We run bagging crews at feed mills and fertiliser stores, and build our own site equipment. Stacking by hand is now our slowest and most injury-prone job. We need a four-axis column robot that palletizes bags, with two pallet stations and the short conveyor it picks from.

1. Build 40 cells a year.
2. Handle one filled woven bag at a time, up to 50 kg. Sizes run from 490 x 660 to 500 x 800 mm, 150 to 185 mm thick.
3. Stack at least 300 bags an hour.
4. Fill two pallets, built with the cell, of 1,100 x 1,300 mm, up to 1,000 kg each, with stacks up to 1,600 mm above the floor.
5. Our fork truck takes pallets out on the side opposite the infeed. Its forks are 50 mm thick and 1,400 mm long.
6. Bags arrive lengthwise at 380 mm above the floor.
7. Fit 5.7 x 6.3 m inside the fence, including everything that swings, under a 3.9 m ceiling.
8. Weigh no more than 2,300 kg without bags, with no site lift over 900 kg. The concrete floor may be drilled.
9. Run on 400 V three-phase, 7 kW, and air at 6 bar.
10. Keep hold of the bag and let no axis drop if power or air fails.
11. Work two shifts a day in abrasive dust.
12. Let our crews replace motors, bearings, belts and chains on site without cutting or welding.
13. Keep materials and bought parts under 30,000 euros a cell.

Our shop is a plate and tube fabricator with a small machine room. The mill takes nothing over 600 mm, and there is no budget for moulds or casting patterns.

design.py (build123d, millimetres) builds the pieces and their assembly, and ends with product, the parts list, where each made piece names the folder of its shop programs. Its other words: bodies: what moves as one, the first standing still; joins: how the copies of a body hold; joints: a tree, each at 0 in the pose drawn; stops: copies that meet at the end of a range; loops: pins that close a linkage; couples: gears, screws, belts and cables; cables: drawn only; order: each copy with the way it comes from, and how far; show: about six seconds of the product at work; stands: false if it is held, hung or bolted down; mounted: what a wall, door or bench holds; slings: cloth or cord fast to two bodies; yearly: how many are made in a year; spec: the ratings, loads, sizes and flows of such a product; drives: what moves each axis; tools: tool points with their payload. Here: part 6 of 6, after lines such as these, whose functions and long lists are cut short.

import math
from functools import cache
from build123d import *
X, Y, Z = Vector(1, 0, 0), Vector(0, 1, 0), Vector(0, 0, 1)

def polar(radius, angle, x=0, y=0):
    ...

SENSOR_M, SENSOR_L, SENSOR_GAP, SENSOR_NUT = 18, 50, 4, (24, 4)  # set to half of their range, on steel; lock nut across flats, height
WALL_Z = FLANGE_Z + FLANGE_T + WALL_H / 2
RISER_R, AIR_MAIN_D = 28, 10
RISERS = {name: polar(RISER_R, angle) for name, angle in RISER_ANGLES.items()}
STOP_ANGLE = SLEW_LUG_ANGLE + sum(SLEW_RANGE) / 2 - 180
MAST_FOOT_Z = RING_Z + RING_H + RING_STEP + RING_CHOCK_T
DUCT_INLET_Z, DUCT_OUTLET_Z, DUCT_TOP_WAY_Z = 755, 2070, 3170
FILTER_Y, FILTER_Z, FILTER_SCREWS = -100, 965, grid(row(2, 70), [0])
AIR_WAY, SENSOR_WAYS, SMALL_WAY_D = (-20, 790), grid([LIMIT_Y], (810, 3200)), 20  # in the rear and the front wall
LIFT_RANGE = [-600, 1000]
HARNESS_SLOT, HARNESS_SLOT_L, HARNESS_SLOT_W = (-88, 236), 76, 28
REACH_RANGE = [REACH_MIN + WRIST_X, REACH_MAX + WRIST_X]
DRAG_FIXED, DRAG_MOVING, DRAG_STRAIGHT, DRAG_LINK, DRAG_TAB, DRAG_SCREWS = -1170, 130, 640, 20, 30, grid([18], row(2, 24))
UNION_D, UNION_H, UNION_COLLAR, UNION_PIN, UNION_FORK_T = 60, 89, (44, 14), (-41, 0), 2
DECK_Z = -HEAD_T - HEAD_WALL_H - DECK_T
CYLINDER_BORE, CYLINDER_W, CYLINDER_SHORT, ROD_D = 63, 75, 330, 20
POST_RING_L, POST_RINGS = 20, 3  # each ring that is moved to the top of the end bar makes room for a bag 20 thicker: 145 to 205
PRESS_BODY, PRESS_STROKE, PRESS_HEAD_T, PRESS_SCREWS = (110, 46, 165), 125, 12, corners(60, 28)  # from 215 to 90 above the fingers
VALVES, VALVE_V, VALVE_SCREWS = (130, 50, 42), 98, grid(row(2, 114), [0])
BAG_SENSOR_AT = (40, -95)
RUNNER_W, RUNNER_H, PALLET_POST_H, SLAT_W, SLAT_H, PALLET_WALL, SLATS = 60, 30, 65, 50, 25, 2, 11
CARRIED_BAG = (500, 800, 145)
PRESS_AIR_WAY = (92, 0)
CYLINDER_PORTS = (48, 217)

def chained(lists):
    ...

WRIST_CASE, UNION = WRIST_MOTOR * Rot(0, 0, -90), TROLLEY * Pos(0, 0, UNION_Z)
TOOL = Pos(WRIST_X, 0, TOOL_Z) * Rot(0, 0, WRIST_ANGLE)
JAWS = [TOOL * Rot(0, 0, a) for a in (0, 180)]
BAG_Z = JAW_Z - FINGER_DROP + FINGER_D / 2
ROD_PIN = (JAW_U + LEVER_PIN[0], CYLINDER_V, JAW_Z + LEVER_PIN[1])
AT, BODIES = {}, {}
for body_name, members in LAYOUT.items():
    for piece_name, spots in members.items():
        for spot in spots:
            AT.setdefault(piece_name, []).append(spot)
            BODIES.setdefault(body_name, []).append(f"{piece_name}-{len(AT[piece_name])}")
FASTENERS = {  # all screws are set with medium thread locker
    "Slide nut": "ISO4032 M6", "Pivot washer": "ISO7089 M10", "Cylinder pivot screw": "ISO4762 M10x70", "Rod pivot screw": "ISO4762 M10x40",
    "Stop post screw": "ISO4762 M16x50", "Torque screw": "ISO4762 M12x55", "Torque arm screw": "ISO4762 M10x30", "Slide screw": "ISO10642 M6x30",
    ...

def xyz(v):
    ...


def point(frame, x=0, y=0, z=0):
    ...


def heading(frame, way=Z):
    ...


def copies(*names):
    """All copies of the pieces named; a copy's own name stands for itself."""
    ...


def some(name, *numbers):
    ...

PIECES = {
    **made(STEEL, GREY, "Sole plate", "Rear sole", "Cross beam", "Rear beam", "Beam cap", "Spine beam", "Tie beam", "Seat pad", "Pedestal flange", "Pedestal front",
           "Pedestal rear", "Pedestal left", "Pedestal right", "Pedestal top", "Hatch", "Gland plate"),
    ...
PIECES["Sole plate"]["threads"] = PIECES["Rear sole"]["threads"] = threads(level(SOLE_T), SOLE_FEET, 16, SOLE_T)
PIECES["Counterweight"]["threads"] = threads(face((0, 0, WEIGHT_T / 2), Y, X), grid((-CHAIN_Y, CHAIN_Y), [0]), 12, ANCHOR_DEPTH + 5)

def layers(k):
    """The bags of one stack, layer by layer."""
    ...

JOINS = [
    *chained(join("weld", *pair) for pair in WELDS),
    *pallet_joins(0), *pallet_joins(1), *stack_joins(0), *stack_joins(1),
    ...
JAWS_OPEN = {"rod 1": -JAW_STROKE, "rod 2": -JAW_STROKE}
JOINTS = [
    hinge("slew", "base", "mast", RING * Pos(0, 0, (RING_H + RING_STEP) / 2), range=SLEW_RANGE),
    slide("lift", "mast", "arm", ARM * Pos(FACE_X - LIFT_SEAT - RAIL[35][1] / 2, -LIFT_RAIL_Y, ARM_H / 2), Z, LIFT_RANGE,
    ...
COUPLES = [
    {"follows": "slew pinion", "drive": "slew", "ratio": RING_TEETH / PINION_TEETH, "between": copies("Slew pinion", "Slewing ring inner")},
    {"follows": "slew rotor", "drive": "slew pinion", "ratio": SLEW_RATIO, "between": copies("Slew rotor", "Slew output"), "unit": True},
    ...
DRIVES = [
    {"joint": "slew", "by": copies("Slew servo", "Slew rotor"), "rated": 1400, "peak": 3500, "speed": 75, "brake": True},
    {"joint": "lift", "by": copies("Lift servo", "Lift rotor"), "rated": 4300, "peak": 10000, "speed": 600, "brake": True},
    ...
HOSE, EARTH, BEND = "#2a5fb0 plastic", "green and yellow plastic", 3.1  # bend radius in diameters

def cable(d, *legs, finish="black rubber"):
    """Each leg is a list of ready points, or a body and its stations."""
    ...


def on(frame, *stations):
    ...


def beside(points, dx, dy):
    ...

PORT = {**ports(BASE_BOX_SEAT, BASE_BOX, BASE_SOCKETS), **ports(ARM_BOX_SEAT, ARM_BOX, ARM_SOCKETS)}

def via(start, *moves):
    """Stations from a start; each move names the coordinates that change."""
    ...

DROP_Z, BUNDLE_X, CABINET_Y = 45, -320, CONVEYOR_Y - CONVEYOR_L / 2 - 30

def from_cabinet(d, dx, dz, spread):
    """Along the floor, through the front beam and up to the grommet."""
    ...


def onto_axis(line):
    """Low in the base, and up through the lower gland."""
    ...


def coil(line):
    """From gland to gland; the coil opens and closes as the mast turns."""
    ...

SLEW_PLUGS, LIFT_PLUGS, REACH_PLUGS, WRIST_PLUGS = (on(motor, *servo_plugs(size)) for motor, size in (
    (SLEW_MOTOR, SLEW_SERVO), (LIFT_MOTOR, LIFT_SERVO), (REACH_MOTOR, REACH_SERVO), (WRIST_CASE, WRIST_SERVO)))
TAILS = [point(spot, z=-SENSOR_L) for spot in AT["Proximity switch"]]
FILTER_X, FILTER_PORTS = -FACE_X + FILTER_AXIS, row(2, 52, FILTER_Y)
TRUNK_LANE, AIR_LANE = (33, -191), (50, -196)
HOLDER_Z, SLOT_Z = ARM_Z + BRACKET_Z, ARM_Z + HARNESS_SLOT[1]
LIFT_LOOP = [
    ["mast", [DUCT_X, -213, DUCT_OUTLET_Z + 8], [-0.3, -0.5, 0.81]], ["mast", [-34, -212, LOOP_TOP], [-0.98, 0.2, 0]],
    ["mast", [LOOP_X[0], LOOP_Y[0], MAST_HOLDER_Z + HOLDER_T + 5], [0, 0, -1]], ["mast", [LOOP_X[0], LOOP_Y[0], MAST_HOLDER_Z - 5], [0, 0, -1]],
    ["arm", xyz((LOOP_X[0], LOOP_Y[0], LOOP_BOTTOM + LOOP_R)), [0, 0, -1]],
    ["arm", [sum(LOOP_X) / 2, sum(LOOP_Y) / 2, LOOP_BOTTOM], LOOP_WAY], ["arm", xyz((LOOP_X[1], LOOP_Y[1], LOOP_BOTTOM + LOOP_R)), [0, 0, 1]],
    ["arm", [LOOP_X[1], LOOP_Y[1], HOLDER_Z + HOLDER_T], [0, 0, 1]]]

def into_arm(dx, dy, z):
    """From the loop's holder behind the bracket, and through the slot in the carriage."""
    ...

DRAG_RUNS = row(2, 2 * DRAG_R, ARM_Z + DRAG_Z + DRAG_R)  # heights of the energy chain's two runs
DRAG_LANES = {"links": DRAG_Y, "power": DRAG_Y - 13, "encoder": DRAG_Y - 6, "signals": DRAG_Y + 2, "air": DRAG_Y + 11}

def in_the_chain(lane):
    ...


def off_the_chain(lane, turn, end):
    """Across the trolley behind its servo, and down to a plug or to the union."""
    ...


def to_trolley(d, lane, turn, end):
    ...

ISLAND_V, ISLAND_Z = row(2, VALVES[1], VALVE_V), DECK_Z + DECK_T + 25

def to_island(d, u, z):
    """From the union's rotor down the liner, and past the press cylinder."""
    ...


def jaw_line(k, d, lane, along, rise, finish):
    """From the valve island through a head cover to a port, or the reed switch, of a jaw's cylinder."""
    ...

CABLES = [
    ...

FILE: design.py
    # reach: power with brake, encoder, home and limit switch
    *[cable(d, ("arm", (x, y, z), (turn, y, z), (turn, *plug[1:]), plug))
      for d, turn, (x, y, z), plug in zip((8, 6), (-272, -280), (PORT["reach power"], PORT["reach encoder"]), REACH_PLUGS)],
    *[cable(5, ("arm", *via(tail, dict(z=tail[2] + rise), dict(x=PORT[port][0])), PORT[port]))
      for port, rise, tail in zip(("reach home", "reach limit"), (24, 16), TAILS[5:])],
    # wrist: power, encoder; the gripper's signals, which end on each side of the slip rings
    to_trolley(6, "power", 205, WRIST_PLUGS[0]), to_trolley(6, "encoder", 188, WRIST_PLUGS[1]),
    to_trolley(7, "signals", 178, point(UNION, 0, -12, UNION_H)), to_island(7, 4.5, ISLAND_Z),
    cable(5, ("gripper", *on(TOOL, (*BAG_SENSOR_AT, DECK_Z - 20 + SENSOR_L), (*BAG_SENSOR_AT, -28), (75, -60, -28), (75, 20, -28),
                             (36, 52, -35), (36, ISLAND_V[0], -35)))),
    # air: to the filter, on to the valves, and from them to both ends of each cylinder
    cable(AIR_MAIN_D, ("base", *from_cabinet(AIR_MAIN_D, 0, 13, 30), (0, -170, WALL_Z + 13), (0, -170, DROP_Z), *onto_axis("air")), coil("air"),
          ("mast", (*RISERS["air"], MAST_FOOT_Z), (*RISERS["air"], AIR_WAY[1]), (60, *AIR_WAY), (FILTER_X, *AIR_WAY),
           (FILTER_X, AIR_WAY[0], FILTER_Z), (FILTER_X, FILTER_PORTS[1], FILTER_Z))),
    cable(8, ("mast", (FILTER_X, FILTER_PORTS[0], FILTER_Z), (FILTER_X, -160, FILTER_Z), (FILTER_X - 20, AIR_LANE[1], 860), (FILTER_X - 20, AIR_LANE[1], 765),
              (*AIR_LANE, 765), (*AIR_LANE, DUCT_OUTLET_Z - 45)), beside(LIFT_LOOP[:-1], 6, 5),
          ("arm", *into_arm(6, 5, SLOT_Z - 8), (-275, HARNESS_SLOT[0], SLOT_Z - 8),
           (-325, DRAG_LANES["air"], DRAG_RUNS[0]), (DRAG_FIXED + 60, DRAG_LANES["air"], DRAG_RUNS[0])),
          in_the_chain("air"), off_the_chain("air", 168, point(UNION, 0, 12, UNION_H))),
    to_island(8, -4.5, ISLAND_Z),
    *[jaw_line(k, 6, (u, -4), along, CYLINDER_W / 2 + 12, HOSE) for k in (0, 1) for u, along in zip((-7, 7), CYLINDER_PORTS)],
    *[jaw_line(k, 4, (0, 5), 110, CYLINDER_W / 2, "black rubber") for k in (0, 1)],
    *[cable(6, ("gripper", *on(TOOL, *via((47, VALVE_V + v, ISLAND_Z), dict(x=PRESS_AIR_WAY[0] + v), dict(y=-v), *drop, dict(x=PRESS_BODY[0] / 2)))), finish=HOSE)
      for v, drop in ((-5, []), (5, [dict(z=-PRESS_BODY[2])]))],
]


def put(way, travel, *names):
    return {"put": copies(*names), "from": xyz(way), "travel": travel}


def brought(name, *path):
    """One copy that comes by several moves, listed from its place outward."""
    return {"put": [name], "path": [xyz(move) for move in path]}

def driven_in(*names):
    """Screws, studs and sensors, each from behind its own head."""
    steps = {}
    for copy in copies(*names):
        name, number = copy.rsplit("-", 1)
        way = Vector(heading(AT[name][int(number) - 1])) * (-1 if name in ("Proximity switch", "Photo eye") else 1)
        travel = int(FASTENERS[name].split("x")[-1]) + 5 if "x" in FASTENERS.get(name, "") else TRAVEL[name]
        steps.setdefault((name, *xyz(way)), put(way, travel))["put"].append(copy)
    return list(steps.values())


def one_by_one(*names):
    return chained(driven_in(copy) for copy in copies(*names))


TRAVEL = {"Proximity switch": 60, "Photo eye": 60, "Lift buffer": 20, "Reach buffer": 15, "Slew buffer": 20, "Chain anchor": 80, "Slide nut": 15, "Pivot washer": 10,
          "Cap grommet": 25, "Inlet grommet": 15, "Mast grommet": 15, "Sheet grommet": 10, "Small grommet": 15,
          "Base foot nut": 30, "Anchor nut": 35, "Pedestal washer": 10, "Cable grommet": 20, "Blind grommet": 20, "Beam grommet": 20, "Guide washer": 10,
          "Sensor nut": 45, "Holder nut": 15, "Chain end nut": 10, "Hood pad": 5, "Grease plug": 30, "Base gland": 20, "Grease elbow": 15}


def group(name, way, travel, *steps):
    return [{"group": name, "steps": list(steps)}, put(way, travel, "@" + name)]


def pallet_steps(k):
    mine = lambda name, count, first=0, last=None: some(name, *range(count * k + first + 1, count * k + (last or count) + 1))
    return group(f"pallet {k + 1}", Z, 200, put(Z, 50, *mine("Pallet runner", 6, 0, 3)), put(Z, 80, *mine("Pallet post", 9)),
                 put(Z, 50, *mine("Pallet runner", 6, 3)), put(Z, 50, *mine("Pallet end", 4)), put(Z, 50, *mine("Pallet slat", SLATS)))


def jaw_steps(k):
    u, v = (Vector(heading(JAWS[k], way)) for way in (X, Y))
    mine = lambda name: [copy for copy in copies(name) if copy in BODIES[f"jaw {k + 1}"]]
    bearing = lambda n: (f"Pillow block-{2 * k + n}", f"Pillow insert-{2 * k + n}")
    return [
        *group(f"jaw {k + 1}", -Z, 120,
               put(Z, 50, *mine("Jaw shaft")), put(-v, 120, mine("Swing arm")[0]), put(v, 140, mine("Swing arm")[1]),
               put(v, 80, *bearing(1)), put(-v, 60, *bearing(2)), *driven_in(*mine("Insert set screw")),
               put(v, 40, *mine("Jaw lever")), put(u, 50, *mine("Cross pin")),
               put(-Z, 50, *mine("Finger bar")), *driven_in(*mine("Finger bar screw")),
               put(-Z, 50, *mine("Finger")), *driven_in(*mine("Finger screw"))),
        *one_by_one(*some("Pillow screw", *range(4 * k + 1, 4 * k + 5))),
        put(v, 80, f"Cylinder pivot-{k + 1}", f"Rod pivot-{k + 1}"), put(v, 80, f"Jaw cylinder-{k + 1}", f"Jaw rod-{k + 1}"),
        *driven_in(*some("Pivot washer", k + 1, k + 3), f"Cylinder pivot screw-{k + 1}", f"Rod pivot screw-{k + 1}"),
    ]


TOOL_V = Vector(heading(TOOL, Y))
# Belts and chains are laid over their wheels, not wound; until the chains are pinned, a hoist holds the arm and the weight rests on its bar
# Each chock is spread as a paste and cures under its ring, mast or master before the screws are tightened
ORDER = [
    *group("base frame", Z, 100,
           put(Z, 50, "Sole plate", "Rear sole"), put(Z, 300, "Cross beam", "Rear beam"), put(Z, 300, "Beam cap"), put(Z, 300, "Spine beam"),
           put(Z, 300, "Tie beam"), put(X, 50, "Gland plate"), put(Z, 50, "Seat pad"),
           put(-Z, 50, "Base foot"), *driven_in("Base foot nut", "Beam grommet", "Base gland")),
    *group("pedestal", Z, 700,
           put(Z, 50, "Pedestal top"), put(-Z, 50, "Pedestal left", "Pedestal right"), put(-Z, 260, "Pedestal front", "Pedestal rear"),
           put(-Z, 50, "Pedestal flange"),
           brought("Base terminal box-1", -60 * X, -300 * Z), *[brought(screw, -60 * X, -300 * Z) for screw in copies("Base box screw")],
           *[brought(copy, -60 * X, -300 * Z) for copy in ("Earth lug-1", "Earth screw-1")],
           put(Z, 45, *some("Ring dowel", 1, 2, 3, 4)), *driven_in(*some("Proximity switch", 1, 2, 3), *some("Sensor nut", 1, 2, 3)),
           *group("slew drive", -Z, 400,
                  put(Z, 50, "Slew reducer", "Slew servo", "Slew rotor", "Slew output"), put(Z, 130, "Slew adapter"), *driven_in("Slew reducer screw"),
                  put(Y, 20, "Pinion key"), put(Z, 70, "Slew pinion"), put(Z, 20, "Pinion washer"), *driven_in("Pinion bolt")),
           *driven_in("Adapter screw"), put(Z, 100, "Stop post"), *one_by_one("Slew buffer"),
           *[brought(screw, -60 * Z, polar(-80, STOP_ANGLE), -300 * Z) for screw in copies("Stop post screw")],
           put(Z, 25, "Ring chock"), put(Z, 180, "Slewing ring outer", "Slewing ring inner"), *driven_in("Ring screw", "Cable grommet", "Blind grommet-1"),
           put(Y, 20, "Hatch"), *driven_in("Hatch screw")),
    *driven_in("Pedestal washer", "Pedestal bolt"),
    put(Z, 20, "Foot chock"),
    *group("mast", Z, 150,
           put(Z, 50, "Mast foot"), put(Z, 50, "Mast tube"), put(X, 50, "Gusset"), put(Z, 50, "Mast flange"), put(-X, 50, "Rail pad", "Top stop"),
           put(Z, 80, "Slew lug"), put(Z, 45, *some("Ring dowel", 5, 6)), put(-Z, 60, "Home flag"), put(-Z, 40, "Mast gland"),
           *driven_in("Flag screw", "Grease plug", "Inlet grommet", "Mast grommet", "Small grommet"),
           put(-X, 20, "Rail chock"), put(-X, 50, "Lift rail"), *driven_in("Lift rail screw")),
    *one_by_one("Mast foot screw"), put(Z, 60, "Foot stop"), *driven_in("Foot stop screw", "Lift buffer"),
    put(Z, 2000, "Lift block-1", "Lift block-3"), put(Z, 1800, "Lift block-2", "Lift block-4"),
    *group("carriage", -X, 100,
           put(Z, 50, "Carriage"), put(X, 30, "Chain lug"), put(-Z, 90, "Lug rib"), put(-X, 30, "Root dowel"),
           *group("arm anchors 1", Z, 70, put(Z, 20, "Chain anchor-3"), put(-Z, 70, "Anchor nut-3")),
           *group("arm anchors 2", Z, 70, put(Z, 20, "Chain anchor-4"), put(-Z, 70, "Anchor nut-4")),
           *driven_in("Anchor nut-5", "Anchor nut-6")),
    *driven_in("Lift block screw"),
    *group("counterweight", Z, 1500,
           put(Z, 50, "Counterweight"),
           *group("weight anchor 1", Z, 40, put(Z, 20, "Chain anchor-1"), put(-Z, 45, "Anchor nut-1")),
           *group("weight anchor 2", Z, 40, put(Z, 20, "Chain anchor-2"), put(-Z, 45, "Anchor nut-2")),
           put(Z, 90, "Weight guide-1"), put(-Z, 30, "Weight guide-2"), *driven_in("Guide washer", "Guide screw")),
    *driven_in(*some("Proximity switch", 4, 5), *some("Sensor nut", 6, 7)),
    *group("top drive", Z, 100,
           put(Z, 50, "Lift reducer", "Lift servo", "Lift rotor", "Lift output"), put(-Z, 20, "Torque arm"), *driven_in("Torque arm screw"),
           *group("head shaft", -Y, 260, put(Z, 20, "Head shaft"), put(Z, 20, "Head key")),
           put(-Y, 80, "Sprocket-1"), put(Y, 80, "Sprocket-2"), *driven_in("Sprocket set screw"),
           put(-Y, 30, "Head bearing outer-1", "Head bearing inner-1"), put(Y, 30, "Head bearing outer-2", "Head bearing inner-2"),
           put(-Y, 40, "Head cheek-1"), put(Y, 40, "Head cheek-2"), put(-Y, 20, "Bearing cover-1"), put(Y, 20, "Bearing cover-2"),
           *driven_in("Bearing cover screw"), put(-Z, 20, "Torque pad-1"), put(-Z, 30, "Mast cap"), *driven_in("Head screw"),
           put(Z, 150, "Torque pad-2"), put(Z, 150, "Torque washer"), *driven_in("Torque screw"),
           put(-X, 30, "Head front"), put(Z, 30, "Head roof"), *driven_in("Head plate screw")),
    *driven_in("Cap screw"), *[{"put": list(ends), "in_place": "threaded"} for ends in zip(copies("Arm chain"), copies("Weight chain"))],
    put(X, 20, "Mast lid"), *driven_in("Lid screw", "Grease elbow", "Blind grommet-2", "Blind grommet-3"),
    put(-Y, 30, "Loop holder-1"), put(-Y, 30, "Loop holder-2"), *driven_in("Mast holder screw"),
    put(-Y, 50, "Cable duct"), put(X, 50, "Filter regulator"), *driven_in("Duct screw", "Filter screw"),
    put(-Z, 20, "Duct grommet"), put(Z, 20, "Earth lug-3"), *driven_in("Earth screw-3", "Cap grommet", "Sheet grommet-1"),
    *group("arm frame", -X, 100,
           put(Z, 30, "Rear stop"), put(Y, 30, "Belt web"), put(-Y, 50, "Jack lug"), put(-Y, 30, "Cable web"), put(Y, 50, "Switch lug"),
           put(X, 30, "Arm root"), put(-X, 30, "Nose plate")),
    *driven_in("Root screw"),
    *group("arm floor", -Z, 200,
           put(Z, 30, "Arm floor"), put(Z, 30, "Rail pin"), put(Z, 30, "Reach rail"), *driven_in("Reach rail screw"),
           put(X, 800, "Reach block-1", "Reach block-2"), put(X, 700, "Reach block-3", "Reach block-4"),
           put(Z, 30, "Drive plate"), *driven_in("Drive plate screw")),
    *driven_in("Floor screw", *some("Proximity switch", 6, 7), *some("Sensor nut", 8, 9)),
    {"put": copies("Reach reducer", "Reach servo", "Reach rotor", "Reach output"), "path": [xyz(-70 * Y), xyz(400 * Z)]},
    *driven_in("Reach reducer screw"), put(Z, 300, "Reach key"), put(Y, 80, "Reach pulley"), *driven_in("Reach set screw"),
    {"group": "tensioner", "steps": [put(Z, 20, "Idler slide"), put(-Y, 30, "Idler", "Idler sleeve"), *driven_in("Idler screw")]},
    put(Z, 300, "@tensioner"), *driven_in("Slide screw", "Slide nut", "Jack screw"),
    *group("trolley", Z, 400,
           put(Z, 20, "Trolley plate"), put(-Z, 50, "Wave housing", "Wave output", "Wave input"), *driven_in("Wave screw"),
           put(Z, 30, "Wave pulley"), *driven_in("Wave pulley screw"), put(Z, 50, "Motor spacer"),
           *group("wrist motor", Z, 60, put(Z, 20, "Motor plate"), put(Z, 20, "Union pin"), put(Z, 40, "Wrist servo", "Wrist rotor"), *driven_in("Wrist servo screw"),
                  put(-Z, 30, "Motor pulley"), *driven_in("Motor set screw")),
           {"put": copies("Wrist belt"), "in_place": "wound"}, *driven_in("Spacer screw"),
           put(Z, 30, "Reach flag", "Driver post"), *driven_in("Trolley screw", "Reach buffer")),
    *driven_in("Reach block screw"), put(Z, 320, "Clamp base"), {"put": copies("Reach belt"), "in_place": "wound"},
    brought("Belt clamp-1", 10 * Z, 45 * X, -60 * Y, 300 * Z), *driven_in("Clamp screw"),
    put(Z, 200, "Arm terminal box"), put(Z, 220, "Chain shelf"), *driven_in("Arm box screw", "Shelf screw"),
    put(Z, 100, "Driver plate"), *driven_in("Driver screw"), put(Z, 200, "Energy chain end"), *driven_in("Chain end screw", "Chain end nut"),
    *group("hub", -Z, 180, put(Z, 20, "Wrist hub"), put(Z, 30, "Cable liner"), put(-Z, 30, "Tool dowel")), *driven_in("Hub screw"),
    put(Z, 240, "Union stator", "Union rotor"), *driven_in("Union set screw"),
    put(Z, 120, "Tie bar"), *driven_in("Tie bar screw"),
    *group("gripper", -Z, 60,  # built, piped and tried on a bench
           put(Z, 20, "Tool plate"), put(-Z, 30, "Head wall"), put(Z, 30, *some("Gripper dowel", 1, 2)), *driven_in("Head wall screw"),
           put(-Z, 30, "Press cylinder", "Press rod"), *driven_in("Press cylinder screw"), put(-Z, 30, *some("Gripper dowel", 3, 4)),
           *group("valve deck", -Z, 200,
                  put(Z, 20, "Valve deck"), put(Z, 30, "Valve island"), *driven_in("Valve screw", "Photo eye-3", "Sensor nut-10")),
           *group("gripper frame", -Z, 200,
                  put(Z, 20, "Gripper beam"), put(TOOL_V, 30, "End bar-1"), put(-TOOL_V, 30, "End bar-2"), *driven_in("End bar screw"),
                  *[put(-Z, 30, *some("Post ring", *range(4 * k + 1, 4 * k + 5))) for k in range(POST_RINGS)],
                  put(-Z, 30, "Guide post"), *driven_in("Post screw")),
           *driven_in("Frame screw"), put(-TOOL_V, 20, "Head cover-1"), put(TOOL_V, 20, "Head cover-2"), *driven_in("Head cover screw"),
           *driven_in("Sheet grommet-2", "Sheet grommet-3"), *jaw_steps(0), *jaw_steps(1),
           brought("Side plate-1", -10 * Z, 900 * TOOL_V), brought("Side plate-2", -10 * Z, 900 * TOOL_V), *driven_in("Side plate screw")),
    put(-Z, 420, "Tool screw"),
    {"group": "press plate", "steps": [put(Z, 20, "Press plate"), put(-Z, 20, "Press pad")]},
    brought("@press plate", -60 * Z, 700 * TOOL_V), *driven_in("Press plate screw", "Hood pad"),
    *group("hood", Z, 400, put(Z, 20, "Hood top"), put(Y, 20, "Hood side-1"), put(-Y, 20, "Hood side-2")), *driven_in("Hood screw"),
    *group("loop bracket", -X, 20, put(Z, 20, "Loop bracket"), put(Y, 20, "Loop holder-4"), put(Y, 20, "Loop holder-3"), *driven_in("Holder screw", "Holder nut")),
    put(-X, 20, "Bracket block"), *driven_in("Bracket screw"),
    put(-X, 150, "Bellows"),
    *group("conveyor", Z, 400,
           put(Z, 20, "Conveyor bearer", "Bed bar"), put(-X, 20, "Conveyor comb"), put(X, 20, "Conveyor side"), put(X, 20, "Conveyor rail"),
           put(Z, 100, "Belt bed"), put(-Z, 30, "Conveyor leg"), put(-Z, 30, "Leg plate"),
           put(-X, 20, *some("Stay post", 1, 2), "Upright-1"), put(X, 20, *some("Stay post", 3, 4), "Upright-2"),
           *chained(group(f"foot {k}", -Z, 50, put(Z, 20, f"Conveyor foot-{k}"), put(Z, 70, f"Conveyor foot nut-{k}")) for k in range(1, 5)),
           *driven_in(*some("Photo eye", 1, 2), *some("Sensor nut", 4, 5)), put(Z, 150, "Tail drum", "Tail spindle"), put(Z, 150, "Drive drum", "Drum motor"),
           {"put": copies("Conveyor belt"), "in_place": "wound"}, put(Z, 80, "Roller", "Roller spindle"),
           *group("near guide", X, 110, put(Z, 20, "Bag guide-1"), put(-X, 20, "Near stay")),
           *group("far guide", -X, 110, put(Z, 20, "Bag guide-2"), put(X, 20, "Far stay")),
           put(Z, 200, "Flattener", "Flattener spindle"), *driven_in("Spindle screw", "Stay screw"),
           put(X, 20, "Earth lug-2"), *driven_in("Earth screw-2")),
    put(Z, 150, "Pallet rail"), put(Z, 80, "Pallet stop"), *pallet_steps(0), *pallet_steps(1),
    *[put(Z, 160, *layer) for k in (0, 1) for layer in layers(k)],
    put(-TOOL_V, 900, "Carried bag"),
]

product = {
    "name": "Column bag palletizer",
    "yearly": 40,
    "pieces": PIECES,
    "bodies": BODIES,
    "joins": JOINS,
    "joints": JOINTS,
    "stops": [
        {"joint": "lift", "at": LIFT_RANGE[0], "between": ["Carriage-1", "Lift buffer-1"]},
        {"joint": "lift", "at": LIFT_RANGE[1], "between": ["Chain lug-1", "Lift buffer-2"]},
        {"joint": "reach", "at": REACH_RANGE[0], "between": ["Reach buffer-3", "Rear stop-1"]},
        {"joint": "reach", "at": REACH_RANGE[1], "between": ["Reach buffer-1", "Nose plate-1"]},
    ],
    "loops": [{"between": [f"rod {k}", f"jaw {k}"], "at": point(jaw, *ROD_PIN), "axis": heading(jaw, Y)} for k, jaw in enumerate(JAWS, 1)],
    "couples": COUPLES,
    "drives": DRIVES,
    "tools": [{"on": "Tool plate-1", "at": point(TOOL, z=BAG_Z + CARRIED_BAG[2] / 2), "payload_kg": 50}],
    "slings": [["Bellows-1", "mast", "arm"]],
    "cables": CABLES,
    "order": ORDER,
    "stands": False,
    # anchors of the building hold the sole plates and rails; the cell stands in a fence with interlocked gates
    "mounted": copies("Base foot", "Pallet rail", "Conveyor foot"),
    "show": [
        {"move": {"lift": 550, "reach": -370, "press": 70, "conveyor": 700}, "seconds": 1.0},
        {"move": {"slew": 163, "reach": 590, "wrist": -180, "conveyor": 2300}, "seconds": 2.3},
        {"move": {"lift": -50}, "seconds": 1.2},
        {"move": {**JAWS_OPEN, "press": 0}, "seconds": 0.6},
        {"move": {"bag": 62}, "seconds": 0.2},
        {"move": {"lift": 90, "bag": 202}, "seconds": 0.7},
    ],
    "spec": {"grams": 1900000, "volts": 400, "watts": 7000},
}
